**Background**
Builders of packaging lines, assembly cells and small machine tools move their axes with 750 W servo motors on the common 80 mm flange. They need one that bolts on to existing machines and runs from our 200 V drive. The product is a three-phase AC servo motor with an encoder and a keyed shaft, without a brake. We plan 30,000 a year.

**Goals**
- 750 W at 3,000 rpm, continuous; 7.1 N m for 3 s; top speed 4,000 rpm.
- Drive current: 5 A continuous, 15 A peak.
- Rotor inertia up to 1.0 kg cm².
- Bearing life 15,000 h at 3,000 rpm, with 392 N radial load 35 mm in front of the mounting face and 147 N thrust either way. A seal may wear out sooner if it can be changed without disturbing the encoder.
- Works cost under 70 euros.

**Constraints**
- Flange: 80 mm square, pilot 70 h7 × 3, four 7 mm holes on a 90 mm circle at 45°, for M6 cap screws put in from the motor side.
- Shaft: 16 h6, ending 40 mm from the mounting face, with a 5 × 5 × 30 key flush with its end. A hub may seat 3.5 mm from the face.
- Rigid parts: up to 165 mm behind the face and within the flange's square, except lead exits, which may reach 60 mm from the axis.
- Mass up to 3.5 kg.
- Encoder signals: 2,048 pulses a turn and an index, as 5 V differential pairs; for 0.3 s after power-up the same pairs give rotor position.
- Harness: 2 × 2 and 3 × 3 plugs at 4.14 mm pitch, at least 250 mm from the motor.
- 0 to 40 °C; IP55 except the plugs; IEC 60034-1 class B on a 250 mm square plate.
- We are a motor works with press, winding, machining, moulding and test shops. Regular suppliers cover castings, forgings, extrusions, sheet metal, sintered parts, magnets, rubber, glass, electronics, cable, bearings and plating.

## Design

**What the shaft end asks for**

750 W at 3,000 rpm is 750 / 314 = 2.39 N m. The 7.1 N m peak puts 7.1 / 0.008 = 890 N on the key. The radial load does more harm, because it hangs outside the bearings. With bearing centres 15 and 106.5 mm behind the mounting face, 392 N at 35 mm in front gives 392 × 141.5 / 91.5 = 606 N at the front and 214 N at the rear.

I put a 6204 at the front. A 17 mm bearing would carry the load too, but it has to slide on from the front, so the shoulder for the machine's hub could stand only 0.5 mm above the 16 mm shaft. A 20 mm bore allows a shoulder that starts at 18 mm. The rear bearing is a 6202. Its 35 mm outside passes through the 37.5 mm stator bore, so it can be on the shaft before the stator goes over.

The front bearing takes thrust both ways. Inward push goes through a circlip and the rings to a shoulder in the flange. Outward pull goes through the shaft's collar and the rings to the seal cover on its three M3 screws. The rear outer ring slides, with a wave washer pushing it forward to take out play.

**Torque inside an 80 mm square**

M6 heads 10 mm wide must pass down the corners from behind, so the body is 77 mm across its flats and fluted at the corners to a 76.8 mm barrel. This leaves a 70 mm bore for the stator.

Inertia decides between a short fat rotor and a long slim one. I choose 36.5 mm over the magnet wrap and 59 mm of stack. The 36 mm cylinder of steel and magnet weighs 0.46 kg, so ½mr² is 0.74 kg cm², and the rest of the shaft with the bearings' inner rings brings it to about 0.9. A 45 mm rotor of equal torque would be 39 mm long, but its inertia grows with the diameter squared, to about 1.3. That fails. The slim rotor needs a mean shear stress of 2.39 / (2π × 0.01875² × 0.059) = 18 kPa at the stator bore, which is reasonable for an enclosed motor.

With twelve teeth I compare eight poles and ten. Ten raise the winding factor from 0.87 to 0.93 and the cogging steps from 24 to 60 a turn, so the steps are smaller. The magnets are ten neodymium arcs, 3 mm thick, glued to a laminated core and bound with 0.25 mm of glass tape. That leaves 0.5 mm of air.

A one-piece stator would be wound by a needle through the slots. A 3 mm lane for the needle takes over a third of the 8.3 mm mean slot width. I therefore split the stator into twelve hooked segments and wind each tooth in the open. Each gets 35 turns of 0.9 mm wire, which fills half of its coil space with copper. Four coils in series make a phase. Thirty turns would need 4.4 × 35 / 30 = 5.1 A, over the drive's limit. Forty-five would raise the back-EMF at 4,000 rpm from an estimated 150 V to 193 V and leave the 200 V drive no headroom.

A phase holds 140 × 0.145 = 20 m of wire, about 0.74 Ω hot, so copper loss is 3 × 4.4² × 0.74 = 43 W. The connection board clears the frame by only 0.8 mm, too little to trust in air. Epoxy poured under vacuum encases board, coils and terminals, and carries their heat outward.

**A housing in three lengths**

One deep die-cast housing would save a joint. But 1° of draft over 90 mm takes 1.6 mm off each side of the bore, all to be machined away, and the long bolt holes would need drilling. I use an extruded 6063-T6 frame between a die-cast A380 flange and rear bracket. The frame costs a saw cut, boring, a milled pocket and a few holes, and its bolt passages come with the section. Four M4 × 100 bolts clamp the three together, with 8.4 mm of thread in the flange. Spigots centre the joints with 0.03 mm play.

The frame is shrunk on the stator with 0.09 mm interference. At 80 K above room temperature aluminium outgrows steel by 0.06 mm on this diameter, so about 0.03 mm remains, or 0.02 mm with the bore at its upper limit.

**Half a millimetre in front of the sensor**

The drive wants 2,048 pulses. On a 29 mm track, 2,048 lines would be 44 µm apart. I use 1,024 lines at 89 µm and a sensor that doubles them. At 4,000 rpm it gives 137 kHz against its 400 kHz limit.

The glass disc is cemented to a brass hub, which a central screw pulls against a shaft shoulder. The sizes of the parts set the 0.5 mm gap, with no feeler gauge. From front bearing to sensor is about 115 mm, so 70 K of warming opens the gap by only 0.09 mm. Tolerances and inward thrust can narrow it, a sum still to be done. Turning the hub before tightening sets the phase of the pole tracks. The encoder base is PPS-GF40, with two dowels to place the board.

**Leads and water**

The plugs hang away from the motor, so sealed sockets on the body would only add cost. Two flying leads leave through the top. A rubber bush squeezed under a moulded outlet seals the power lead. A boot in a notch of the encoder cover seals the other, and a steel clamp holds that lead inside. The shaft has a fluororubber lip seal, the cover a flat gasket, and the remaining joints sealant.

At 30,000 a year, moulds and press tools pay for the cover, insulators, segments and terminals. One insulator serves both tooth ends, so it needs one mould. The gasket needs only a steel-rule die. Bearings, seals, screws, key, circlip, LED and sensor are catalogue parts.

**Building it**

Each tooth is insulated and wound, and twelve slide into a ring. The board is soldered on, the frame shrunk over, the power lead connected and the resin poured. The core is warmed and slipped on the shaft, then magnets, wrap and rear bearing follow. The rotor goes into the flange, with front bearing, circlip and seal cover. The stator is guided over it, then come bracket and tie bolts. The encoder is built on the bracket, phased and covered. The key goes in after all this, because it would foul the seal.

**Against the brief**

- Continuous power: to be tested. I estimate 2.45 N m at 4.4 A with warm magnets, a thin margin; at the drive's 5 A copper loss rises to 56 W, so heat decides.
- Peak torque: to be tested; estimate 7.4 N m at 13.9 A.
- 4,000 rpm: to be tested; estimated back-EMF 150 V.
- Inertia: met, about 0.9 of 1.0 kg cm².
- Bearing life: with the wave washer's 60 N added to the thrust, front fatigue life works out near 28,000 h, so grease decides. I expect 20,000 h, to be tested.
- Seal: perhaps 5,000 h. It changes from the front after removing the key and three screws, so the encoder keeps its phase. With the cover off, the wave washer may push the rotor 1 mm forward, until the hub touches the encoder base, so nobody should turn the shaft then. The goal stays open until the front bearing has its own stop.
- Cost: not costed; a priced parts list must show it is under 70 euros. The extruded frame, shared insulator, die-cut gasket and catalogue parts serve it.
- Flange and shaft interfaces: met; flange 80 mm, pilot 70 h7 × 3, 7 mm holes on 90 mm; shaft 16 h6 to 40 mm, hub seat at 3.5 mm, key 5 × 5 × 30 flush.
- Size: met; 146 of 165 mm long, 77.3 of 80 mm at the widest behind the flange, 54.5 of 60 mm from axis to outlet top.
- Mass: met, about 3.0 of 3.5 kg.
- Encoder signals: 2,048 pulses and an index by design. The circuit that drives the pairs and puts rotor position on them at power-up isn't in the model yet; it must be added, then tested on the drive.
- Leads: met, about 300 mm and 330 mm against 250 mm.
- IP55: to be tested. The tightest place is beside the tie-bolt pockets, where only 1.4 mm of cover wall presses the gasket. The 19.8 mm shaft track is under h11 for a 20 mm seal, so the seal's maker must approve it.
- Class B: to be tested at 40 °C on the plate, with a start at 0 °C; I estimate 110 °C in the winding.

Some weak spots remain open. The disc is glass, so nobody may hammer the shaft; its front end needs a thread to draw hubs on. New bearings mean phasing the encoder again. A potted stator cannot be rewound. The buyer has yet to be asked about both. Only 1.6 mm of bracket lies under the tie-bolt heads, though the frame backs it; the pressure there must be worked out.

design.py (build123d, millimetres) builds the pieces and their assembly, and ends with product, the parts list, where each made piece names the folder of its shop programs. Its other words: bodies: what moves as one, the first standing still; joins: how the copies of a body hold; joints: a tree, each at 0 in the pose drawn; order: each copy with the way it comes from, and how far; show: about six seconds of the product at work; stands: false if it is held, hung or bolted down; mounted: what a wall, door or bench holds; part_of: the larger machine; in_place: wound, tied or threaded where it sits; yearly: how many are made in a year; spec: the ratings, loads, sizes and flows of such a product; harnesses: wires and cables with their ends, holds and runs, cut to length; tolerances: datums, sizes and fits that matter, by piece. Part 1 of 2:

FILE: design.py
"""AC servo motor: 750 W, 200 V, 4.4 A, 2.39 N m at 3000 rpm; 12 teeth, 10 poles, optical encoder."""
import math

from build123d import *


# A piece's z runs along the shaft to the rear and its y points up; *_AT is a distance behind the mounting face.
UP = (Align.CENTER, Align.CENTER, Align.MIN)
DOWN = (Align.CENTER, Align.CENTER, Align.MAX)
CUT = Mode.SUBTRACT
DRAFT, CORE_DRAFT, LEAD_IN = 1, 3, 0.5
PITCH = {2.5: 0.45, 3: 0.5, 4: 0.7}

# Flange: servo 80, pilot 70 h7 x 3
FLANGE, FLANGE_T, FLANGE_R = 80, 7.5, 7
PILOT_D, PILOT_H, MOUNT_PCD, MOUNT_HOLE = 70, 3, 90, 7
RECESS_D, RECESS_MOUTH, RECESS_AT = 65.6, 66.2, 6
WEB_T, RIB_W, POCKET_D = 3, 6.6, 64
FRONT_HUB_D, FRONT_HUB_END, SHOULDER_D = 54, 24, 41
CORING_W, CORING_WALL = 10, 1.9
BAND_AT, BAND_STEP = 16, 0.3
TIE_THREAD, CAP_THREAD = (10, 14.5), (6.5, 8)  # tapped and drilled depths

# Frame and rear bracket
BODY, FLAT, BARREL_D, FLUTE_R, EDGE_R = 77, 49, 76.8, 3.5, 2.5
FRAME_AT, BRACKET_AT, ENCODER_AT, END_AT = 20, 110, 116, 146
FRAME_L, BRACKET_T = BRACKET_AT - FRAME_AT, ENCODER_AT - BRACKET_AT
FRAME_BORE, FRONT_BORE, SPIGOT_PLAY, SPIGOT_H = 70, 69, 0.03, 3  # the step between the bores stops the stator
SPIGOT_D, FRONT_SPIGOT_D = FRAME_BORE - SPIGOT_PLAY, FRONT_BORE - SPIGOT_PLAY
TIE_XY, TIE_SINK, NOTCH_W = (-18.5, 34.4), 4.4, 5.5
TIE_HOLE, TIE_VOID, TIE_POCKET, TIE_HEAD_H, TIE_L = 4.5, 5.2, 8.2, 4, 100
REAR_HUB_D, REGISTER_D = 42, 20
EARTH_XY, EARTH_SLOT, EARTH_AT, EARTH_THREAD = (-33.5, 19), (12, 6.6), 104, (7.5, 9)
LUG_T, LOCK_WASHER = 0.8, (5.6, 3.1, 1)
LABEL, LABEL_R, LABEL_AT = (32, 21, 0.2), 1.5, 67

# Seal cover
CAP_D, CAP_T, BOSS_D, BOSS_R, FACE_D, FACE_STEP, CAP_HOLE = 65, 2.5, 49, 2.5, 42.5, 0.3, 21
CAP_H, CAP_SCREW_R, CAP_ANGLES, M3_HOLE = 8.5, 28.5, (90, 210, 330), 3.4
CAP_SPIGOT_D, CAP_SPIGOT_H = 46.95, 2.2  # it lands on the bearing 0.2 before the rim would seat
SEAL_D, SEAL_W, SEAL_SEAT = 35, 7, 7  # DIN 3760, 20 x 35 x 7

# Bearings, ISO 15, shielded and greased for life: bore, outside, width, inner ring
FRONT_BEARING, FRONT_BEARING_AT = (20, 47, 14, 28.6), 8  # 6204
REAR_BEARING, REAR_BEARING_AT = (15, 35, 11, 21.4), 101  # 6202
FRONT_SEAT_END, REAR_SEAT_END = FRONT_BEARING_AT + FRONT_BEARING[2], REAR_BEARING_AT + REAR_BEARING[2]
WAVE_OD, WAVE_ID, WAVE_T, WAVE_H = 34.6, 29, 0.4, 1.7  # 3.8 high when free
CLIP_T, GROOVE_D, GROOVE_W = 1.2, 19, 1.3  # DIN 471
CORD_D, CORD_GROOVE, CORD_AT = 1.5, (37.5, 2), 107  # an O-ring keeps the floating ring from creeping
CAP_AT = FRONT_BEARING_AT - CAP_SPIGOT_H
HUB_FACE, HUB_FLOOR = REAR_BEARING_AT - BRACKET_AT, REAR_SEAT_END + WAVE_H - BRACKET_AT

# Shaft: 16 h6 with a DIN 6885 key, and 60 degree centre holes
SHAFT_D, SHAFT_OUT, SHOULDER_OUT = 16, 40, 3.5  # the shoulder stands 0.8 proud of the seal cover
TRACK_D, TRACK_CONE, CLIP_LAND = 19.8, (18, 1.6), (19.97, 1.5)  # the bearing passes clear over the seal's track
KEY_W, KEY_L, KEY_DEPTH, KEY_ANGLE = 5, 30, 3, 200
CENTRE_D, CENTRE_DEPTH, CENTRE_MOUTH = 2, 4.5, 3.6
END_THREAD, END_MOUTH = (8, 10), 4.6  # the rear centre is tapped M3
BEARING_FIT, CORE_FIT, KEY_FIT = 0.01, 0.028, 0.02  # interferences
COLLAR_D, CORE_BORE, NECK_D, STOP_D, STUB_D, SHAFT_END = 26, 22, 19, 12, 6.995, 135

# Rotor: magnets of 1.35 T, and 0.5 of air between wrap and teeth
POLES, CORE_D, MAGNET_T, MAGNET_ARC, WRAP_T = 10, 30, 3, 32, 0.25
CORE_RIB = (1.2, 0.8)

# Stator: with the magnets at 90 C the shaft gives 2.45 N m at 4.4 A and 7.4 N m at 13.9 A; back-EMF 169 V at 4500 rpm, cold
TEETH, TURNS, WIRE_D, STACK_L, STACK_AT = 12, 35, 0.9, 59, 31.5
STATOR_BORE, SHRINK_FIT, TOOTH_W, TIP_X, YOKE_X, SLOT_MOUTH = 37.5, 0.09, 4.8, 19.5, 31.3, 2.2
JOINT_R, JOINT_D, JOINT_HOOK, PEG_X, PEG_D, PEG_L = 33.7, 1.3, 0.3, 32.4, 1.4, 2
SADDLE_H, SADDLE_R, LINING_T, COIL_GAP = 1.6, 1.2, 0.25, 0.2
INNER_WALL, OUTER_WALL, CHEEK, BOARD_POST = (1.1, 9, 4.5), (2.4, 14.4, 4), (0.8, 16.3, 4), (2.4, 4.6, 7.5)
TERMINAL_XY, TERMINAL_T, TERMINAL_L, TERMINAL_SEAT, TERMINAL_FIT = (32.25, 3.6), 0.8, 8.7, 3, 0.08
PRONG_W, FORK_AT, FORK_END = 1.2, 3.5, 5.3
TERMINAL_W, FORK_X = 2 * PRONG_W + WIRE_D, (PRONG_W + WIRE_D) / 2
PAPER, PAPER_R = (12.5, 72, 0.25), 26
COIL_IN, COIL_OUT, EYE_W = TIP_X + LINING_T, YOKE_X - LINING_T, TOOTH_W + 2 * LINING_T
HALF_TOOTH = math.radians(180 / TEETH)
TIP_W = STATOR_BORE * math.sin(HALF_TOOTH) - SLOT_MOUTH
STACK_END, STACK_MID = STACK_AT + STACK_L, STACK_AT + STACK_L / 2
BOARD_T, RING_OD, RING_ID, RING_AT, TERMINAL_HOLE = 1.6, 68.4, 39, STACK_END + BOARD_POST[2], 1.7
LEAD_PAD_R, FIRST_TOOTH = 28.2, {"U": 0, "V": 8, "W": 4}
RESIN_AT, RESIN_END, RESIN_STEPS, LEAD_WELL = 23.4, 101.2, ((55, 24.5), (43, 100.5)), 3  # the steps clear the bearing hubs

# Encoder: 1024 lines of 89 um, which the phased-array sensor doubles to 2048 pulses, an index and three pole tracks
BASE_D, BASE_T, BASE_HOLE, BASE_SPIGOT = 54, 2, 13, 1.5
POST_R, POST_ANGLES, POST_D, POST_H, M25_HOLE = 23, (25, 155, 270), 6.4, 14, 2.8
DOWEL_ANGLES, DOWEL_HOLE, PILLAR_D, GUARD = (0, 300), 2, 3.6, (22, 1.6)
OPTIC_R, OPTIC_ANGLE, LAMP_D, LAMP_H, SOCKET_D, SOCKET_H = 14.5, 330, 4.7, 6.5, 7.5, 5
HUB_BORE, HUB_D, HUB_RIM_D, HUB_RIM_T, HUB_NOSE_D, HUB_AT, HUB_L = 7, 16, 21, 1.5, 11.98, 119, 16.5
TOMMY_D, TOMMY_AT, HUB_WASHER = 2, 133.4, (9, 3.2, 0.8)
DISC_D, DISC_BORE, DISC_T, DISC_GAP = 33, 12, 1, 0.5
SENSOR = (5, 5, 0.9)
BOARD_AT, BOARD_FLAT, BOARD_HOLE, LAMP_PAD_R = ENCODER_AT + POST_H, 19.5, 14, 24
DISC_AT = BOARD_AT - SENSOR[2] - DISC_GAP - DISC_T

# Encoder cover
COVER_SCREW_XY, COVER_RECESS_R, COVER_RECESS_H, COVER_EDGE_R = (20.5, 34.5), 3.5, 5, 1
COVER_WALL, GASKET_T, GASKET_GAP, GASKET_BORE, FOOT_D = 2, 2, 1.5, 66.5, 6.4
DAM_BORE, DAM_T = TIE_POCKET + 0.4, 1.4
COVER_AT = ENCODER_AT + GASKET_GAP
COVER_L = END_AT - COVER_AT

# Lead exits
OUTLET, OUTLET_AT, OUTLET_NECK_D, OUTLET_STEP, OUTLET_H, OUTLET_SCREW_X = (25, 14, 6.5), 103, 13.6, 11, 16, 9.6
LEAD_HOLE, BUSH_D, BUSH_L, BUSH_SEAT, BUSH_NECK = 8, 10, 6.5, 5.8, 4
BOOT_Y, BOOT_WAIST, BOOT_LIP, BOOT_H, BOOT_D, BOOT_RIBS = 5.5, 9, 1.2, 12, 9, 4
BOOT_BORE, BOOT_COLLAR, BOOT_TAIL = 5, 2.4, (7.4, 13.5)  # stretched over the jacket
POWER_D, SIGNAL_D, PIN_PITCH = 6.2, 5.6, 4.14
CLAMP_XY, CLAMP_T, CLAMP_R, CLAMP_LEG, CLAMP_ANGLE, JACKET_TAIL = (8.2, 28.5), 1, 3.4, 1.2, 75, 4  # it squeezes the boot's tail on the jacket
BOOT_AT = COVER_AT + BOOT_Y
CLAMP_HEEL = Vector(CLAMP_LEG, CLAMP_R + 2 * CLAMP_T).rotate(Axis.Z, -CLAMP_ANGLE) - Vector(0, 2 * CLAMP_T)  # where a foot begins
CLAMP_AT = BOOT_AT + CLAMP_HEEL.Y
PLUG_BODY_L, PLUG_NOSE_L = 14.5, 10
AMPS = 4.4
PHASES = {"U": "red", "V": "white", "W": "blue", "PE": "green-yellow"}
SIGNALS = {"A+": "blue", "A-": "blue-black", "B+": "yellow", "B-": "yellow-black", "Z+": "green", "Z-": "green-black",
           "GND": "grey", "+5V": "red", "FG": "orange"}

AXIS_Z = FLANGE / 2
TOP_Z = AXIS_Z + BODY / 2
TIE_PLACES, COVER_PLACES = ([Rot(Z=a) * Pos(*xy) for a in range(0, 360, 90)] for xy in (TIE_XY, COVER_SCREW_XY))
MOUNT_PLACES = [Rot(Z=a) * Pos(MOUNT_PCD / 2, 0) for a in range(45, 360, 90)]
CAP_PLACES = [Rot(Z=a) * Pos(CAP_SCREW_R, 0) for a in CAP_ANGLES]
POST_PLACES = [Rot(Z=a) * Pos(POST_R, 0) for a in POST_ANGLES]
TOOTH_PLACES = [Rot(Z=360 * k / TEETH) for k in range(TEETH)]
TERMINAL_PLACES = [Plane((TERMINAL_XY[0], side * TERMINAL_XY[1]), x_dir=(0, side), z_dir=(side, 0)).location
                   * Pos(Y=OUTER_WALL[2] - TERMINAL_SEAT) for side in (-1, 1)]
PIN_PLACES = [Pos(Z=STACK_END) * tooth * p for tooth in TOOTH_PLACES for p in TERMINAL_PLACES]
INSULATOR_PLACES = [Pos(Z=STACK_MID) * p * Rot(X=a) * Pos(Z=STACK_L / 2) for p in TOOTH_PLACES for a in (0, 180)]
PAPER_PLACES = [p * Rot(Z=180 / TEETH) * Pos(PAPER_R, 0, STACK_MID) * Rot(X=90) for p in TOOTH_PLACES[1::2]]
LEAD_PLACES = [TOOTH_PLACES[k] * Pos(Vector(TERMINAL_XY[0], -TERMINAL_XY[1]).normalized() * LEAD_PAD_R) for k in FIRST_TOOTH.values()]
POLE_PLACES = [Rot(Z=360 * k / POLES) for k in range(POLES)]
DOWEL_PLACES = [Rot(Z=a) * Pos(POST_R, 0) for a in DOWEL_ANGLES]
CLAMP_PLACES = [Pos(side * CLAMP_XY[0], CLAMP_XY[1]) for side in (-1, 1)]
EARTH_PLACE = Pos(*EARTH_XY)
OPTIC_PLACE = Rot(Z=OPTIC_ANGLE) * Pos(OPTIC_R, 0)


def turned(*corners):
    """A solid of revolution from (diameter, z) corners; a third number rounds that corner."""
    with BuildPart() as solid:
        with BuildSketch(Plane.XZ) as section:
            with BuildLine():
                Polyline(*[(c[0] / 2, c[1]) for c in corners], close=True)
            make_face()
            for d, z, radius in (c for c in corners if len(c) == 3):
                fillet(section.vertices().sort_by_distance((d / 2, z))[0], radius)
        revolve(axis=Axis.Z)
    return solid.part


def ring(outside, bore, length):
    return turned((bore, 0), (outside, 0), (outside, length), (bore, length))


def tapered(sketch, z, height, angle=DRAFT):
    with BuildPart() as solid:
        with BuildSketch(Plane.XY.offset(z)):
            add(sketch)
        extrude(amount=height)
        draft(solid.faces().filter_by(Axis.Z, reverse=True), Plane.XY.offset(z), angle)
    return solid.part


def drill_point(d, angle=140):
    return d / 2 / math.tan(math.radians(angle / 2))


def tapped_hole(d, depth, end):
    core = d - PITCH[d]
    return turned((0, 0), (d, 0), (d, depth), (core, depth), (core, end), (0, end + drill_point(core)))


def body_outline(grow=0):
    """The square section, fluted at the corners for the mounting bolts."""
    with BuildSketch() as outline:
        for turn in (0, 90):
            Rectangle(BODY + 2 * grow, FLAT + 2 * grow, rotation=turn)
        Circle(BARREL_D / 2 + grow)
        fillet(outline.vertices().sort_by_distance((0, 0, 0))[:8], FLUTE_R - grow)
        fillet(outline.vertices().sort_by_distance((0, 0, 0))[-8:], EDGE_R + grow)
    return outline.sketch


def rib(angle, hub_d, z, height, width=RIB_W):
    """A rib from a bearing hub to the rim, which takes a tapped hole."""
    with BuildSketch() as plan:
        with PolarLocations((hub_d + POCKET_D) / 4, 1, angle):
            Rectangle((POCKET_D - hub_d) / 2 + 4, width)
    return tapered(plan.sketch, z, height, CORE_DRAFT)


def coring():
    """A pocket in a corner of the flange's neck that has no tie bolt."""
    with BuildSketch() as mouth:
        with Locations((FLAT / 2 - CORING_WALL, BODY / 2 - CORING_WALL)):
            Rectangle(CORING_W, CORING_W - 2, align=Align.MAX)
        Circle(FRONT_SPIGOT_D / 2 + 0.8, mode=CUT)
        fillet(mouth.vertices(), 1)
    return tapered(mouth.sketch, -FRAME_AT - 1, FRAME_AT + 1 - WEB_T, 2).mirror(Plane.XY)


def flange_undrilled(back=FRAME_AT):
    seat, web, spigot_end, c = FRONT_BEARING[1], RECESS_AT + WEB_T, FRAME_AT + SPIGOT_H, LEAD_IN
    neck, spigot = BAND_AT - FLANGE_T, FRONT_SPIGOT_D
    with BuildPart() as flange:
        with BuildSketch():
            RectangleRounded(FLANGE, FLANGE, FLANGE_R)
        extrude(amount=FLANGE_T, taper=DRAFT)
        add(tapered(body_outline(neck * math.tan(math.radians(DRAFT))), FLANGE_T, neck))
        add(tapered(body_outline(-BAND_STEP), BAND_AT, back - BAND_AT))
        Cylinder(RECESS_D / 2 + 1, back, align=UP, mode=CUT)
        add(turned((PILOT_D - 2 * c, -PILOT_H), (PILOT_D, c - PILOT_H), (PILOT_D, 0),  # pilot
                   (spigot, 0), (spigot, spigot_end - c), (spigot - 2 * c, spigot_end),  # spigot
                   (POCKET_D + 1, spigot_end), (POCKET_D, web, 1.5), (FRONT_HUB_D, web, 1.5),  # cored pocket
                   (FRONT_HUB_D - 1.2, FRONT_HUB_END, 1), (SHOULDER_D, FRONT_HUB_END),
                   (SHOULDER_D, FRONT_SEAT_END), (seat, FRONT_SEAT_END), (seat, RECESS_AT + c),  # bearing seat
                   (seat + 2 * c, RECESS_AT), (RECESS_D, RECESS_AT), (RECESS_MOUTH, -PILOT_H)))
        add([rib(a, FRONT_HUB_D, web, FRAME_AT + 1 - web) for a in CAP_ANGLES])
        with PolarLocations(0, 4):
            add(coring(), mode=CUT)
    return flange.part


def make_front_flange():
    with BuildPart() as flange:
        add(flange_undrilled())
        with Locations(MOUNT_PLACES):
            Cylinder(MOUNT_HOLE / 2, FLANGE_T, align=UP, mode=CUT)
        with Locations([Pos(Z=RECESS_AT) * p for p in CAP_PLACES]):
            add(tapped_hole(3, *CAP_THREAD), mode=CUT)
        with Locations([Pos(Z=FRAME_AT) * p * Rot(X=180) for p in TIE_PLACES]):
            add(tapped_hole(4, *TIE_THREAD), mode=CUT)
    return flange.part


def seal_cover_undrilled():
    c = LEAD_IN
    return turned((CAP_HOLE, -CAP_H), (FACE_D, -CAP_H), (FACE_D + 2 * FACE_STEP, FACE_STEP - CAP_H),
                  (BOSS_D - 0.4, FACE_STEP - CAP_H, BOSS_R), (BOSS_D, -CAP_T, 1), (CAP_D - 0.2, -CAP_T), (CAP_D, 0),
                  (CAP_SPIGOT_D, 0), (CAP_SPIGOT_D, CAP_SPIGOT_H - c), (CAP_SPIGOT_D - c, CAP_SPIGOT_H),  # clamps the bearing
                  (SHOULDER_D, CAP_SPIGOT_H), (SHOULDER_D, 0),
                  (SEAL_D + c, 0), (SEAL_D, -c), (SEAL_D, -SEAL_SEAT), (CAP_HOLE, -SEAL_SEAT))


def make_seal_cover():
    with BuildPart() as cover:
        add(seal_cover_undrilled())
        with Locations(CAP_PLACES):
            Hole(M3_HOLE / 2)
    return cover.part


def make_frame():
    c, stop, lug_seat = LEAD_IN, STACK_AT - FRAME_AT, EARTH_AT - FRAME_AT
    with BuildPart() as frame:
        with BuildSketch():
            add(body_outline())
            with Locations(TIE_PLACES):
                Circle(TIE_VOID / 2, mode=CUT)
        extrude(amount=FRAME_L)
        add(turned((0, 0), (FRONT_BORE + 2 * c, 0), (FRONT_BORE, c), (FRONT_BORE, stop), (FRAME_BORE, stop),
                   (FRAME_BORE, FRAME_L - c), (FRAME_BORE + 2 * c, FRAME_L), (0, FRAME_L)), mode=CUT)
        with BuildSketch(Plane.XY.offset(lug_seat)):  # pocket for the earth lug, open to the bore
            with Locations(EARTH_PLACE * Pos(EARTH_SLOT[0] / 2, 0)):
                SlotCenterToCenter(*EARTH_SLOT)
        extrude(amount=FRAME_L, mode=CUT)
        with Locations(EARTH_PLACE * Pos(Z=lug_seat) * Rot(X=180)):
            add(tapped_hole(3, *EARTH_THREAD), mode=CUT)
        with Locations(Pos(0, BODY / 2, OUTLET_AT - FRAME_AT) * Rot(X=-90)):
            Hole(LEAD_HOLE / 2, BODY / 4)
            with GridLocations(2 * OUTLET_SCREW_X, 0, 2, 1):
                Hole(2.5 / 2, BODY / 4)  # M2.5
    return frame.part


def bracket_undrilled(back=BRACKET_T):
    seat, web, c = REAR_BEARING[1], BRACKET_T - WEB_T, LEAD_IN
    with BuildSketch() as pocket:  # for a tie bolt's head, open to the side
        Circle(TIE_POCKET / 2)
        Rectangle(NOTCH_W, TIE_POCKET, align=(Align.CENTER, Align.MIN))
    with BuildPart() as bracket:
        add(tapered(body_outline(), 0, back))
        Cylinder(POCKET_D / 2 + 1, back, align=UP, mode=CUT)
        add(turned((SPIGOT_D, back), (SPIGOT_D, c - SPIGOT_H), (SPIGOT_D - 2 * c, -SPIGOT_H),  # spigot
                   (POCKET_D + 0.8, -SPIGOT_H), (POCKET_D, web, 1.5), (REAR_HUB_D, web, 1.5),  # room for the leads
                   (REAR_HUB_D - 1.2, HUB_FACE, 1), (seat + 2 * c, HUB_FACE), (seat, HUB_FACE + c),  # bearing seat
                   (seat, HUB_FLOOR), (REGISTER_D, HUB_FLOOR), (REGISTER_D, back)))
        add([rib(a, REAR_HUB_D, -web, web).mirror(Plane.XY) for a in POST_ANGLES])
        add(rib(90, 2 * CLAMP_XY[1] - 2, -web, web, 2 * CLAMP_XY[0] + RIB_W).mirror(Plane.XY))  # under the lead clamp
        with Locations([Pos(Z=BRACKET_T + 1) * p * Rot(Y=180) for p in TIE_PLACES]):
            add(tapered(pocket.sketch, 0, TIE_SINK + 1, CORE_DRAFT), mode=CUT)
    return bracket.part


def make_rear_bracket():
    with BuildPart() as bracket:
        add(bracket_undrilled())
        with Locations(TIE_PLACES):
            Hole(TIE_HOLE / 2)
        with Locations(COVER_PLACES):
            Hole(3 / 2)  # M3
        with Locations(POST_PLACES + CLAMP_PLACES):
            Hole(2.5 / 2)  # M2.5
        with Locations(Pos(Z=CORD_AT - BRACKET_AT)):
            Cylinder(CORD_GROOVE[0] / 2, CORD_GROOVE[1], mode=CUT)
    return bracket.part


def screw_corners(radius):
    """The four corners that hold the cover's screws, out to a radius round each screw."""
    with BuildSketch() as corners:
        with Locations([p * Pos(radius, radius) for p in COVER_PLACES]):
            RectangleRounded(4 * radius, 4 * radius, radius)
    return corners.sketch


def boot_outline(width):
    with BuildSketch() as outline:
        Circle(width / 2)
        Trapezoid(width + 2 * BOOT_Y * math.tan(math.radians(CORE_DRAFT)), BOOT_Y, 90 - CORE_DRAFT, align=(Align.CENTER, Align.MAX))
        split(bisect_by=Plane.XZ.offset(BOOT_Y), keep=Keep.BOTTOM)
    return outline.sketch


def cover_rooms():
    with BuildSketch() as dam:
        Circle(DAM_BORE / 2 + DAM_T)
        Circle(DAM_BORE / 2, mode=CUT)
    with BuildSketch() as room:
        add(body_outline(-COVER_WALL))
        add(screw_corners(COVER_RECESS_R + COVER_WALL), mode=CUT)
        with Locations(TIE_PLACES):  # dams press the gasket on the inner side of each tie bolt's pocket
            add(dam.sketch, mode=CUT)
        offset(amount=-COVER_EDGE_R, kind=Kind.INTERSECTION)
        offset(amount=COVER_EDGE_R)  # rounds the inside corners
    return [tapered(face, 0, COVER_L - COVER_WALL) for face in room.faces()]


def make_encoder_cover():
    seat = COVER_L - COVER_RECESS_H
    with BuildPart() as cover:
        add(tapered(body_outline(), 0, COVER_L))
        fillet(cover.edges().group_by(Axis.Z)[-1], COVER_EDGE_R)
        add(cover_rooms(), mode=CUT)
        add([tapered(f, -COVER_L, COVER_RECESS_H).mirror(Plane.XY) for f in screw_corners(COVER_RECESS_R).faces()], mode=CUT)
        with Locations(COVER_PLACES):
            Cylinder(FOOT_D / 2, GASKET_GAP, align=DOWN)  # feet limit the gasket's squeeze
            with Locations((0, 0, seat)):
                Cone(M3_HOLE / 2 + 0.3, M3_HOLE / 2, seat + GASKET_GAP, align=DOWN, mode=CUT)
        with BuildSketch(Plane.XZ.offset(-BODY / 2)):
            with Locations((0, BOOT_Y)):
                add(boot_outline(BOOT_WAIST))
        extrude(amount=2 * COVER_WALL, mode=CUT)
    return cover.part


def make_gasket():
    with BuildPart() as gasket:
        with BuildSketch():
            add(body_outline())
            add(screw_corners(COVER_RECESS_R), mode=CUT)
            Circle(GASKET_BORE / 2, mode=CUT)
        extrude(amount=GASKET_T)
    return gasket.part


def make_lead_outlet():
    length, width, height = OUTLET
    with BuildPart() as outlet:
        with BuildSketch():
            RectangleRounded(length, width, 1.5)
        extrude(amount=height, taper=DRAFT)
        fillet(outlet.edges().group_by(Axis.Z)[-1], 0.3)
        add(turned((0, 0), (OUTLET_NECK_D, 0), (OUTLET_NECK_D - 0.3, OUTLET_STEP), (OUTLET_NECK_D - 1.1, OUTLET_STEP),
                   (OUTLET_NECK_D - 1.3, OUTLET_H, 2), (0, OUTLET_H)))
        add(turned((0, 0), (BUSH_D, 0), (BUSH_D - 1, BUSH_SEAT), (POWER_D + 0.6, BUSH_SEAT),
                   (POWER_D + 1.6, OUTLET_H), (0, OUTLET_H)), mode=CUT)  # the cone closes the bush on the jacket
        with GridLocations(2 * OUTLET_SCREW_X, 0, 2, 1):
            Cone(M25_HOLE / 2 + 0.1, M25_HOLE / 2, height, align=UP, mode=CUT)
        with BuildSketch():  # cored from below
            with GridLocations(16.6, 8.2, 2, 2):
                SlotOverall(5.5, 2.4)
        extrude(amount=height - 2, taper=DRAFT, mode=CUT)
    return outlet.part


def make_lead_bush():
    """Its neck lines the hole in the frame."""
    return turned((POWER_D, -BUSH_NECK), (LEAD_HOLE, -BUSH_NECK, 0.3), (LEAD_HOLE, 0), (BUSH_D, 0), (BUSH_D - 1.1, BUSH_L), (POWER_D, BUSH_L))


def make_lead_boot():
    with BuildPart() as boot:
        for z, width, height in ((-COVER_WALL - BOOT_COLLAR, BOOT_WAIST + 2 * BOOT_LIP, BOOT_COLLAR),
                                 (-COVER_WALL, BOOT_WAIST + 0.4, COVER_WALL), (0, BOOT_WAIST + 2 * BOOT_LIP, BOOT_LIP)):
            with BuildSketch(Plane.XY.offset(z)):
                add(boot_outline(width))
            extrude(amount=height)
        Cylinder(BOOT_TAIL[0] / 2, BOOT_TAIL[1], align=DOWN)
        Cone(BOOT_D / 2, BOOT_D / 2 - 1, BOOT_H, align=UP)
        for k in range(BOOT_RIBS):
            with Locations((0, 0, BOOT_H - k * (BOOT_H - BOOT_LIP) / BOOT_RIBS)):
                Cylinder((BOOT_D + k - 1) / 2, BOOT_LIP, align=DOWN)
        Hole(BOOT_BORE / 2)
    return boot.part


def make_label():
    with BuildPart() as label:
        with BuildSketch():
            RectangleRounded(*LABEL[:2], LABEL_R)
        extrude(amount=LABEL[2])
    return label.part


def shaft_profile(stock=0):
    """(diameter, z) from front to rear, with grinding stock on the diameters that fit."""
    end, land, stub, c = SHAFT_D + stock, CLIP_LAND[0] + stock, STUB_D + stock, LEAD_IN
    front, rear = (b[0] + BEARING_FIT + stock for b in (FRONT_BEARING, REAR_BEARING))
    core, groove, run = CORE_BORE + CORE_FIT + stock, FRONT_BEARING_AT - GROOVE_W, c + stock / 2
    (cone_d, cone_l), land_at = TRACK_CONE, groove - CLIP_LAND[1]
    track = land if stock else TRACK_D  # turned as one with the circlip's land
    return [(end - 2 * run, -SHAFT_OUT), (end, run - SHAFT_OUT), (end, -SHOULDER_OUT), (cone_d, -SHOULDER_OUT),
            (track, cone_l * (track - cone_d) / (TRACK_D - cone_d) - SHOULDER_OUT), (track, land_at), (land, land_at), (land, groove),
            (GROOVE_D, groove), (GROOVE_D, FRONT_BEARING_AT), (front, FRONT_BEARING_AT), (front, FRONT_SEAT_END),
            (COLLAR_D, FRONT_SEAT_END), (COLLAR_D, STACK_AT),
            (core, STACK_AT), (core, STACK_END + 2 - run), (core - 2 * run, STACK_END + 2), (NECK_D, STACK_END + 2),
            (NECK_D, REAR_BEARING_AT), (rear, REAR_BEARING_AT), (rear, REAR_SEAT_END + c - run),
            (rear - 2 * run, REAR_SEAT_END + c), (STOP_D, REAR_SEAT_END + c), (STOP_D, HUB_AT),
            (stub, HUB_AT), (stub, SHAFT_END - run), (stub - 2 * run, SHAFT_END)]


def make_shaft():
    with BuildPart() as shaft:
        add(turned((0, drill_point(CENTRE_MOUTH, 60) - SHAFT_OUT), (CENTRE_MOUTH, -SHAFT_OUT), *shaft_profile(),
                   (END_MOUTH, SHAFT_END), (0, SHAFT_END - drill_point(END_MOUTH, 60))))
        with Locations(Pos(Z=-SHAFT_OUT)):
            add(turned((0, 0), (CENTRE_D, 0), (CENTRE_D, CENTRE_DEPTH), (0, CENTRE_DEPTH + drill_point(CENTRE_D))), mode=CUT)
        with Locations(Pos(Z=SHAFT_END) * Rot(X=180)):
            add(tapped_hole(3, *END_THREAD), mode=CUT)
        with BuildSketch(Plane.YZ.offset(SHAFT_D / 2 - KEY_DEPTH)):
            with Locations((0, -SHAFT_OUT)):
                SlotOverall(2 * KEY_L, KEY_W - KEY_FIT, rotation=90)  # keyway 5 P9
        extrude(amount=KEY_DEPTH, mode=CUT)
    return shaft.part


def make_rotor_core():
    with BuildPart() as core:
        with BuildSketch():
            Circle(CORE_D / 2)
            with PolarLocations(CORE_D / 2, POLES, 180 / POLES):
                Rectangle(*CORE_RIB)  # ribs space the magnets
            Circle(CORE_BORE / 2, mode=CUT)
        extrude(amount=STACK_L)
    return core.part


def make_magnet(stock=0, arc=MAGNET_ARC):
    with BuildPart() as magnet:
        with BuildSketch(Plane.XZ.rotated((0, 0, -arc / 2))):
            with Locations((CORE_D / 2 - stock, 0)):
                Rectangle(MAGNET_T + 2 * stock, STACK_L, align=Align.MIN)
        revolve(axis=Axis.Z, revolution_arc=arc)
    return magnet.part


def make_rotor_wrap():
    return ring(CORE_D + 2 * (MAGNET_T + WRAP_T), CORE_D + 2 * MAGNET_T, STACK_L)


def make_stator_segment():
    far, half = FRAME_BORE, math.degrees(HALF_TOOTH)
    with BuildPart() as segment:
        with BuildSketch():
            for x, length, width in ((YOKE_X, far, far), (TIP_X, YOKE_X - TIP_X, TOOTH_W), (0, TIP_X, TIP_W)):  # yoke, tooth, tip
                with Locations((x + length / 2, 0)):
                    Rectangle(length, width)
            Polygon((0, 0), (far, -far * math.tan(HALF_TOOTH)), (far, far * math.tan(HALF_TOOTH)), align=None, mode=Mode.INTERSECT)
            Circle((FRAME_BORE + SHRINK_FIT) / 2, mode=Mode.INTERSECT)
            Circle(STATOR_BORE / 2, mode=CUT)
            with Locations(Rot(Z=half) * Pos(JOINT_R, JOINT_HOOK)):
                Circle(JOINT_D / 2 - 0.02)  # rib
            with Locations(Rot(Z=-half) * Pos(JOINT_R, JOINT_HOOK)):
                Circle(JOINT_D / 2, mode=CUT)  # undercut groove: the neighbour's rib slides in and hooks
            with Locations((PEG_X, 0)):
                Circle(PEG_D / 2 + 0.05, mode=CUT)
        extrude(amount=STACK_L)
    return segment.part


def make_insulator():
    """Stands as far proud of the steel as the slot's epoxy lining."""
    with BuildPart() as insulator:
        with Locations(((COIL_IN + COIL_OUT) / 2, 0)):
            Box(COIL_OUT - COIL_IN + 1, EYE_W, SADDLE_H, align=UP)
        fillet(insulator.edges().filter_by(Axis.X).group_by(Axis.Z)[-1], SADDLE_R)
        for face, side, (thick, width, height) in ((COIL_IN, -1, INNER_WALL), *[(COIL_OUT, 1, w) for w in (OUTER_WALL, CHEEK, BOARD_POST)]):
            with BuildSketch():
                with Locations((face + side * thick / 2, 0)):
                    Rectangle(thick, width)
            extrude(amount=height, taper=DRAFT)
        with Locations((PEG_X, 0)):
            Cylinder(PEG_D / 2, PEG_L, align=DOWN)
        with Locations([p * Pos(FORK_X, TERMINAL_SEAT / 2) for p in TERMINAL_PLACES]):
            Box(TERMINAL_W - TERMINAL_FIT, TERMINAL_SEAT, TERMINAL_T - TERMINAL_FIT / 4, mode=CUT)
    return insulator.part


def terminal_outline():
    """A foot to press in, a fork for the wire, and a pointed pin for the board."""
    pin, prong, edge = PRONG_W / 2, PRONG_W / 2 + WIRE_D, TERMINAL_W - PRONG_W / 2
    return [(-pin, LEAD_IN), (0.3 - pin, 0), (edge - 0.3, 0), (edge, LEAD_IN), (edge, FORK_END), (prong, FORK_END), (prong, FORK_AT),
            (pin, FORK_AT), (pin, TERMINAL_L - 0.7), (0.2, TERMINAL_L), (-0.2, TERMINAL_L), (-pin, TERMINAL_L - 0.7)]


def make_terminal_pin():
    with BuildPart() as pin:
        with BuildSketch():
            Polygon(*terminal_outline(), align=None)
        extrude(amount=TERMINAL_T / 2, both=True)
    return pin.part


def make_coil():
    length = STACK_L + 2 * SADDLE_H
    with BuildPart() as coil:
        for x in (COIL_IN, COIL_OUT):
            build = x * math.tan(HALF_TOOTH) - COIL_GAP - EYE_W / 2
            with BuildSketch(Plane.YZ.offset(x)):
                RectangleRounded(EYE_W + 2 * build, length + 2 * build, SADDLE_R + build)
        loft(ruled=True)
        with BuildSketch(Plane.YZ):
            RectangleRounded(EYE_W, length, SADDLE_R)
        extrude(amount=YOKE_X, mode=CUT)
        with Locations([Pos(Z=STACK_L / 2) * p * Pos(FORK_X, FORK_AT + WIRE_D / 2) for p in TERMINAL_PLACES]):
            Box(WIRE_D, WIRE_D, 2 * (TERMINAL_XY[0] - COIL_OUT))  # the wire's ends, squeezed in the forks
    return coil.part


def make_connection_board():
    with BuildPart() as board:
        add(ring(RING_OD, RING_ID, BOARD_T))
        with Locations([(p.position.X, p.position.Y) for p in PIN_PLACES]):
            Hole(TERMINAL_HOLE / 2)
    return board.part


def make_phase_paper():
    with BuildPart() as paper:
        Box(*PAPER)
    return paper.part


def make_stator_resin():
    """Encases the coils, terminals and board, and closes the slots; what soaks in between the turns is left out"""
    (front_d, front_z), (rear_d, rear_z) = RESIN_STEPS
    with BuildPart() as resin:
        add(turned((STATOR_BORE, front_z), (front_d, front_z), (front_d + 1, RESIN_AT), (FRONT_BORE, RESIN_AT), (FRONT_BORE, STACK_MID),
                   (FRAME_BORE, STACK_MID), (FRAME_BORE, RESIN_END), (rear_d + 1, RESIN_END), (rear_d, rear_z), (STATOR_BORE, rear_z)))
        with BuildSketch(Plane.XY.offset(STACK_AT)):
            Circle(FRAME_BORE)
            RegularPolygon(TIP_X, TEETH, major_radius=False, rotation=180 / TEETH, mode=CUT)
            with PolarLocations(TIP_X, TEETH):
                Rectangle(TOOTH_W, TIP_W)
        extrude(amount=STACK_L, mode=CUT)
        for piece, places in ((make_coil(), [Pos(Z=STACK_MID) * p for p in TOOTH_PLACES]), (make_insulator(), INSULATOR_PLACES),
                              (make_terminal_pin(), PIN_PLACES), (make_phase_paper(), PAPER_PLACES),
                              (ring(RING_OD, RING_ID, BOARD_T), [Pos(Z=RING_AT)])):
            with Locations(places):
                add(piece, mode=CUT)
        with Locations([Pos(Z=RING_AT) * p for p in LEAD_PLACES]):
            Cylinder(LEAD_WELL / 2, BODY, align=UP, mode=CUT)  # where the sleeved cores stand in it
        with Locations(Pos(0, BODY / 2, OUTLET_AT) * Rot(X=90)):
            Cylinder(LEAD_HOLE / 2, BUSH_NECK, align=UP, mode=CUT)
    return resin.solids().sort_by(SortBy.VOLUME)[-1]


def make_encoder_base():
    with BuildPart() as base:
        add(turned((BASE_HOLE, 0), (REGISTER_D - 3, 0), (REGISTER_D - 2.9, -BASE_SPIGOT), (REGISTER_D - 0.7, -BASE_SPIGOT),
                   (REGISTER_D - 0.1, 0.3 - BASE_SPIGOT), (REGISTER_D - 0.1, 0), (BASE_D, 0), (BASE_D - 0.1, BASE_T),
                   (BASE_HOLE + 0.1, BASE_T)))
        with BuildSketch():
            with Locations((0, CLAMP_XY[1])):
                Rectangle(2 * CLAMP_XY[0], POST_D, align=(Align.CENTER, Align.MAX))
        extrude(amount=BASE_T, taper=DRAFT)
        for y, size, height in ((CLAMP_XY[1], (2 * CLAMP_XY[0], BASE_T), CLAMP_AT - ENCODER_AT),  # cradle for the lead
                                (BOARD_FLAT - GUARD[1] / 2, GUARD, POST_H - LEAD_IN)):  # keeps its wires off the disc
            with BuildSketch():
                with Locations((0, y)):
                    Rectangle(*size)
            extrude(amount=height, taper=DRAFT)
        with Locations(Pos(0, CLAMP_XY[1], BOOT_AT - ENCODER_AT) * Rot(X=90)):
            Cylinder(CLAMP_R, POST_D, mode=CUT)
        for places, height in ((POST_PLACES, POST_H), (CLAMP_PLACES, CLAMP_AT - ENCODER_AT)):
            with Locations(places):
                Cone(POST_D / 2, POST_D / 2 - 0.25, height, align=UP)
                Cone(M25_HOLE / 2 + 0.2, M25_HOLE / 2, height, align=UP, mode=CUT)
        with Locations(DOWEL_PLACES):  # dowels set the sensor on the tracks
            add(turned((0, 0), (PILLAR_D, 0), (PILLAR_D - 0.6, POST_H - 0.2), (DOWEL_HOLE - 0.06, POST_H - 0.2),
                       (DOWEL_HOLE - 0.1, POST_H + BOARD_T + 0.4, 0.5), (0, POST_H + BOARD_T + 0.4)))
        with Locations(Pos(Z=BASE_T) * OPTIC_PLACE):
            add(turned((LAMP_D + 0.2, 0), (SOCKET_D, 0), (SOCKET_D - 0.2, SOCKET_H), (LAMP_D + 0.35, SOCKET_H)))
            with Locations(Pos(SOCKET_D / 2, 0, SOCKET_H / 2) * Rot(X=90)):
                Wedge(SOCKET_D, SOCKET_H, 2.6, 0, -0.1, SOCKET_D, 2.7, mode=CUT)  # way out for the lamp's leads
    return base.part


def hub_profile():
    seat = DISC_AT - HUB_AT
    return [(HUB_D, 0), (HUB_D, seat - HUB_RIM_T), (HUB_RIM_D, seat - HUB_RIM_T), (HUB_RIM_D, seat),
            (HUB_NOSE_D, seat), (HUB_NOSE_D, HUB_L - LEAD_IN), (HUB_NOSE_D - 2 * LEAD_IN, HUB_L)]


def make_disc_hub():
    with BuildPart() as hub:
        add(turned((HUB_BORE, LEAD_IN), (HUB_BORE + 2 * LEAD_IN, 0), *hub_profile(), (HUB_BORE, HUB_L)))
        with Locations(Pos(Z=TOMMY_AT - HUB_AT) * Rot(Y=90)):
            Hole(TOMMY_D / 2)  # behind the board: a pin turns the hub to set the pole tracks' phase
    return hub.part


def make_code_disc():
    return ring(DISC_D, DISC_BORE, DISC_T)


def make_lead_clamp():
    """A saddle over the encoder lead, which lies along y."""
    with BuildPart() as clamp:
        with BuildSketch(Plane.XZ):
            with BuildLine():
                crown = JernArc((0, CLAMP_R), (1, 0), CLAMP_R, -CLAMP_ANGLE)
                leg = PolarLine(crown @ 1, CLAMP_LEG, -CLAMP_ANGLE)
                JernArc(leg @ 1, leg % 1, 2 * CLAMP_T, CLAMP_ANGLE)
                Line(CLAMP_HEEL, (CLAMP_XY[0] + POST_D / 2, CLAMP_HEEL.Y))
                offset(amount=CLAMP_T, side=Side.LEFT)
            make_face()
            mirror(about=Plane.YZ)
        extrude(amount=POST_D, both=True)
        with BuildSketch():
            SlotCenterToCenter(2 * CLAMP_XY[0], POST_D)
            with GridLocations(2 * CLAMP_XY[0], 0, 2, 1):
                Circle(M25_HOLE / 2, mode=CUT)
        extrude(amount=POST_D, both=True, mode=Mode.INTERSECT)
    return clamp.part


def make_encoder_board():
    with BuildPart() as board:
        with BuildSketch():
            Circle(BASE_D / 2)
            split(bisect_by=Plane.XZ.offset(-BOARD_FLAT))
            with Locations(POST_PLACES):
                Circle(2.7 / 2, mode=CUT)
            with Locations(DOWEL_PLACES):
                Circle(DOWEL_HOLE / 2, mode=CUT)
            Circle(BOARD_HOLE / 2, mode=CUT)
        extrude(amount=BOARD_T)
    return board.part


# Bought parts

def make_sensor():
    with BuildPart() as sensor:
        Box(*SENSOR, align=DOWN)
    return sensor.part


def make_lamp():
    return turned((0, 0), (LAMP_D, 0), (LAMP_D, LAMP_H, 2), (0, LAMP_H))


def raceway(d, width):
    return [(d, width / 2 - 2), (d - 2, width / 2), (d, width / 2 + 2)]


def make_inner_ring(bore, outside, width, race):
    return turned((bore, 0, 0.6), (race, 0), *raceway(race, width), (race, width), (bore, width, 0.6))


def make_outer_ring(bore, outside, width, race):
    return turned((race + 0.06, 0.3), (outside - 6, 0.3), (outside - 6, 0), (outside, 0, 0.6), (outside, width, 0.6),
                  (outside - 6, width), (outside - 6, width - 0.3), (race + 0.06, width - 0.3),
                  *reversed(raceway(race + 0.06, width)))


def make_shaft_seal():
    d, w = TRACK_D, SEAL_W
    return turned((SEAL_D - 1, 0), (SEAL_D, 0.7), (SEAL_D, w - 0.7), (SEAL_D - 1, w), (SEAL_D - 4, w), (SEAL_D - 4, 2),
                  (d + 4.2, 2), (d + 4.2, 4), (d + 5.6, 4.6), (d + 4.2, 6.6), (d + 3.2, 6.6), (d, 5), (d + 2.8, 2), (d + 3, 0))


def make_wave_washer():
    wave, turns = (WAVE_H - WAVE_T) / 2, [math.radians(a) for a in range(0, 360, 10)]
    rims = [Edge.make_spline([(d / 2 * math.cos(a), d / 2 * math.sin(a), wave + wave * math.cos(3 * a)) for a in turns],
                             periodic=True) for d in (WAVE_ID, WAVE_OD)]
    with BuildPart() as washer:
        extrude(Face.make_surface_from_curves(*rims), amount=WAVE_T, dir=(0, 0, 1))
    return washer.part


def make_o_ring():
    with BuildPart() as cord:
        Torus((REAR_BEARING[1] + CORD_D) / 2, CORD_D / 2)
    return cord.part


def make_lock_washer():
    with BuildPart() as washer:
        add(ring(*LOCK_WASHER))
        Box(LOCK_WASHER[0], 0.2, LOCK_WASHER[2], align=Align.MIN, mode=CUT)
    return washer.part


def make_circlip():
    with BuildPart() as clip:
        with BuildSketch():
            with Locations((0, 0.5)):
                Circle(GROOVE_D / 2 + 2.1)
            with Locations((-3.8, -10.8), (3.8, -10.8)):  # lugs for the pliers
                Circle(1.9)
                Circle(1, mode=CUT)
            Circle(GROOVE_D / 2, mode=CUT)
            Rectangle(3.6, GROOVE_D, align=(Align.CENTER, Align.MAX), mode=CUT)
        extrude(amount=CLIP_T)
    return clip.part


def make_key():
    with BuildPart() as key:
        with BuildSketch(Plane.YZ):
            SlotOverall(2 * KEY_L, KEY_W, rotation=90)
        extrude(amount=KEY_W)
        chamfer(key.edges().filter_by(Plane.YZ), 0.3)
        split(bisect_by=Plane.XY)
    return key.part


def make_pan_screw(d, length):
    head, height = {2.5: (5, 2.1), 3: (5.6, 2.4)}[d]
    with BuildPart() as screw:
        add(turned((0, -length), (d, -length), (d, 0), (head, 0), (head, height, 0.6 * height), (0, height)))
        for turn in (0, 90):  # cross recess
            with BuildSketch(Plane.XZ.rotated((0, 0, turn))):
                Polygon((0, 0.3), (0.55 * d, height), (-0.55 * d, height), align=None)
            extrude(amount=0.12 * d, both=True, mode=CUT)
    return screw.part


def make_tie_bolt():
    with BuildPart() as bolt:
        add(turned((0, -TIE_L), (4, -TIE_L), (4, 0), (7, 0), (7, TIE_HEAD_H, 0.4), (0, TIE_HEAD_H)))
        with BuildSketch(Plane.XY.offset(TIE_HEAD_H)):
            RegularPolygon(3 / 2, 6, major_radius=False)
        extrude(amount=-2.2, mode=CUT)
    return bolt.part


def make_plug(rows):
    """A square plug at 4.14 pitch; the wires enter at z = 0 and the latch is at +x."""
    side = rows * PIN_PITCH + 1.6
    with BuildPart() as plug:
        Box(side, side, PLUG_BODY_L, align=UP)
        Box(side + 2, side, 1, align=UP)
        with Locations((side / 2, 0, PLUG_BODY_L - 2)):
            Box(5, 3.5, 1.5)
        with BuildSketch(Plane.XZ):
            with Locations((side / 2, PLUG_BODY_L)):
                Polygon((3, -9), (4.4, -9), (3.6, -2), (3.6, 6), (2.4, 6), (0.9, 4.4), (0.9, 3.6), (2.2, 3.6), (2.2, -2), align=None)
        extrude(amount=2.2, both=True)
        with GridLocations(PIN_PITCH, PIN_PITCH, rows, rows):
            Box(3.6, 3.6, PLUG_BODY_L + PLUG_NOSE_L, align=UP)
            with Locations((0, 0, PLUG_BODY_L)):
                add(ring(2.8, 1.3, PLUG_NOSE_L), mode=CUT)
    return plug.part


def make_cable_tie():
    with BuildPart() as tie:
        with BuildSketch():
            SlotCenterToCenter(POWER_D, POWER_D + 2)
            with Locations((-POWER_D - 2.3, 0)):
                RectangleRounded(3.6, 5, 1)
            with GridLocations(POWER_D, 0, 2, 1):
                Circle(POWER_D / 2, mode=CUT)  # bedded into both jackets
            Rectangle(POWER_D, POWER_D / 2, mode=CUT)
        extrude(amount=2.5 / 2, both=True)
        with Locations((-POWER_D - 2.6, 0)):
            Box(3.6, 5, 4.7)
    return tie.part


def at(distance):
    """The motor's axis, so far behind the mounting face."""
    return Plane((0, distance, AXIS_Z), x_dir=(-1, 0, 0), z_dir=(0, 1, 0)).location


def point(place, x=0, y=0, z=0):
    return list((place * Pos(x, y, z)).position)


def way(place, x=0, y=0, z=0):
    return list((place * Pos(x, y, z)).position - place.position)

# Where the leads lie
CABLE_TIE = Plane((-122, 16, 84), x_dir=(4, -3, -1.5), z_dir=(-6, -7, -2)).location
POWER_PLUG = Plane((-187, -86, 24.1), x_dir=(-4, 3, 0), z_dir=(-3, -4, -12)).location
SIGNAL_PLUG = Plane((-165, -21, 58), x_dir=(5, -4, -1.25), z_dir=(-6, -5, -8)).location
POWER_SLEEVE = Plane((-172, -69, 51), z_dir=(-4, -7, -5)).location
SIGNAL_SLEEVE = CABLE_TIE * Pos(-POWER_D / 2, 0, 24)
POWER_LOOP = [[-4, 101, 106], [-16, 94, 114], [-39, 76, 118], [-62, 58, 110], [-86, 42, 99]]
SIGNAL_LOOP = [[4, 117, 108], [9, 101, 125], [10, 82, 134], [6, 61, 138], [-3, 42, 138], [-16, 28, 133], [-32, 22, 127],
               [-49, 24, 120], [-63, 31, 114], [-78, 38, 106], [-92, 39, 100], [-104, 36, 94]]

if __name__ == "__main__":
    segment, insulator, pin, coil, magnet = make_stator_segment(), make_insulator(), make_terminal_pin(), make_coil(), make_magnet()
    m3x8, m3x30, m25x12, m25x20 = (make_pan_screw(*size) for size in ((3, 8), (3, 30), (2.5, 12), (2.5, 20)))
    paper, tie_bolt, keyed, flipped = make_phase_paper(), make_tie_bolt(), Rot(Z=KEY_ANGLE), Rot(X=180)
    assembly = Compound(children=[
        at(0) * make_front_flange(),  # Front flange-1
        at(CAP_AT) * make_seal_cover(),  # Seal cover-1
        at(CAP_AT - SEAL_SEAT + SEAL_W) * flipped * make_shaft_seal(),  # Shaft seal-1
        *[at(CAP_AT - CAP_T) * p * flipped * m3x8 for p in CAP_PLACES],  # Seal cover screw, thread lock
        at(FRAME_AT) * make_frame(),  # Frame-1
        Pos(0, LABEL_AT, TOP_Z) * make_label(),  # Label-1
        at(BRACKET_AT) * make_rear_bracket(),  # Rear bracket-1
        *[at(ENCODER_AT - TIE_SINK) * p * tie_bolt for p in TIE_PLACES],  # Tie bolt, thread lock
        at(EARTH_AT + LUG_T) * EARTH_PLACE * make_lock_washer(),  # Lock washer-1
        at(EARTH_AT + LUG_T + LOCK_WASHER[2]) * EARTH_PLACE * m3x8,  # Earth screw-1
        *[at(STACK_AT) * p * segment for p in TOOTH_PLACES],  # Stator segment
        *[at(0) * p * insulator for p in INSULATOR_PLACES],  # Insulator
        *[at(0) * p * pin for p in PIN_PLACES],  # Terminal pin
        *[at(STACK_MID) * p * coil for p in TOOTH_PLACES],  # Coil
        at(RING_AT) * make_connection_board(),  # Connection board-1
        *[at(0) * p * paper for p in PAPER_PLACES],  # Phase paper
        at(0) * make_stator_resin(),  # Stator resin-1
        at(0) * keyed * make_shaft(),  # Shaft-1
        at(-SHAFT_OUT) * keyed * Pos(X=SHAFT_D / 2 - KEY_DEPTH) * make_key(),  # Key-1
        at(STACK_AT) * make_rotor_core(),  # Rotor core-1
        *[at(STACK_AT) * p * magnet for p in POLE_PLACES],  # Magnet
        at(STACK_AT) * make_rotor_wrap(),  # Rotor wrap-1
        at(FRONT_BEARING_AT) * make_inner_ring(*FRONT_BEARING),  # Front bearing inner ring-1
        at(FRONT_BEARING_AT) * make_outer_ring(*FRONT_BEARING),  # Front bearing outer ring-1
        at(FRONT_BEARING_AT - CLIP_T) * make_circlip(),  # Circlip-1
        at(REAR_BEARING_AT) * make_inner_ring(*REAR_BEARING),  # Rear bearing inner ring-1
        at(REAR_BEARING_AT) * make_outer_ring(*REAR_BEARING),  # Rear bearing outer ring-1
        at(REAR_SEAT_END) * make_wave_washer(),  # Wave washer-1
        at(CORD_AT) * make_o_ring(),  # O-ring-1
        at(ENCODER_AT) * make_encoder_base(),  # Encoder base-1
        at(ENCODER_AT + BASE_T) * OPTIC_PLACE * make_lamp(),  # Infrared LED-1
        at(HUB_AT) * keyed * make_disc_hub(),  # Disc hub-1
        at(HUB_AT + HUB_L) * ring(*HUB_WASHER),  # Hub washer-1
        at(HUB_AT + HUB_L + HUB_WASHER[2]) * m3x8,  # Hub screw, thread lock-1
        at(DISC_AT) * make_code_disc(),  # Code disc-1
        at(BOARD_AT) * OPTIC_PLACE * make_sensor(),  # Sensor array-1
        at(BOARD_AT) * make_encoder_board(),  # Encoder board-1
        *[at(BOARD_AT + BOARD_T) * p * m25x20 for p in POST_PLACES],  # Encoder screw, thread lock
        at(BOOT_AT) * Pos(Y=CLAMP_XY[1]) * make_lead_clamp(),  # Lead clamp-1
        *[at(CLAMP_AT + CLAMP_T) * p * m25x12 for p in CLAMP_PLACES],  # Clamp screw, thread lock
        at(ENCODER_AT) * make_gasket(),  # Gasket-1
        at(COVER_AT) * make_encoder_cover(),  # Encoder cover-1
        *[at(END_AT - COVER_RECESS_H) * p * m3x30 for p in COVER_PLACES],  # Cover screw, thread lock
        Pos(0, OUTLET_AT, TOP_Z) * make_lead_bush(),  # Lead bush-1
        Pos(0, OUTLET_AT, TOP_Z) * make_lead_outlet(),  # Lead outlet-1
        *[Pos(x, OUTLET_AT, TOP_Z + OUTLET[2]) * m25x12 for x in (-OUTLET_SCREW_X, OUTLET_SCREW_X)],  # Outlet screw, thread lock
        Pos(0, BOOT_AT, TOP_Z - 0.1) * make_lead_boot(),  # Lead boot-1
        POWER_PLUG * make_plug(2),  # Power plug-1
        SIGNAL_PLUG * make_plug(3),  # Encoder plug-1
        CABLE_TIE * make_cable_tie(),  # Cable tie-1
    ])


def copies(name, count):
    return [f"{name}-{k + 1}" for k in range(count)]


def made(folder, material, finish, **more):
    return {"folder": folder, "material": material, "finish": finish, **more}


def bought(name, material, finish, grams, **more):
    return {"bought": name, "material": material, "finish": finish, "grams": grams, **more}


def fit(d, z, band, ra=0.8):
    return {"at": [-d / 2, 0, z], "size": band, "ra": ra}


def put(names, side=None, travel=0):
    return {"put": names if isinstance(names, list) else [names], **({"from": side, "travel": travel} if side else {})}


def group(name, *steps):
    return {"group": name, "steps": list(steps)}


def lead_room(angle, radius, distance):
    return point(at(distance) * Rot(Z=angle), radius)


def cavities(plug, rows):
    return {str(k): point(plug * Rot(Z=180) * p) for k, p in enumerate(GridLocations(PIN_PITCH, PIN_PITCH, rows, rows), 1)}


def wound_tooth(k):
    return group(f"tooth {k}", put(f"Stator segment-{k}"),
                 put(f"Insulator-{2 * k - 1}", REAR, 10), put(f"Insulator-{2 * k}", FRONT, 10),
                 put([f"Terminal pin-{2 * k - 1}", f"Terminal pin-{2 * k}"], REAR, 12), {"put": [f"Coil-{k}"], "in_place": "wound"})


FRONT, REAR, ABOVE, INWARD = [0, -1, 0], [0, 1, 0], [0, 0, 1], [0, 0, -1]
BLACK_PAINT = "#1b1b1d paint"
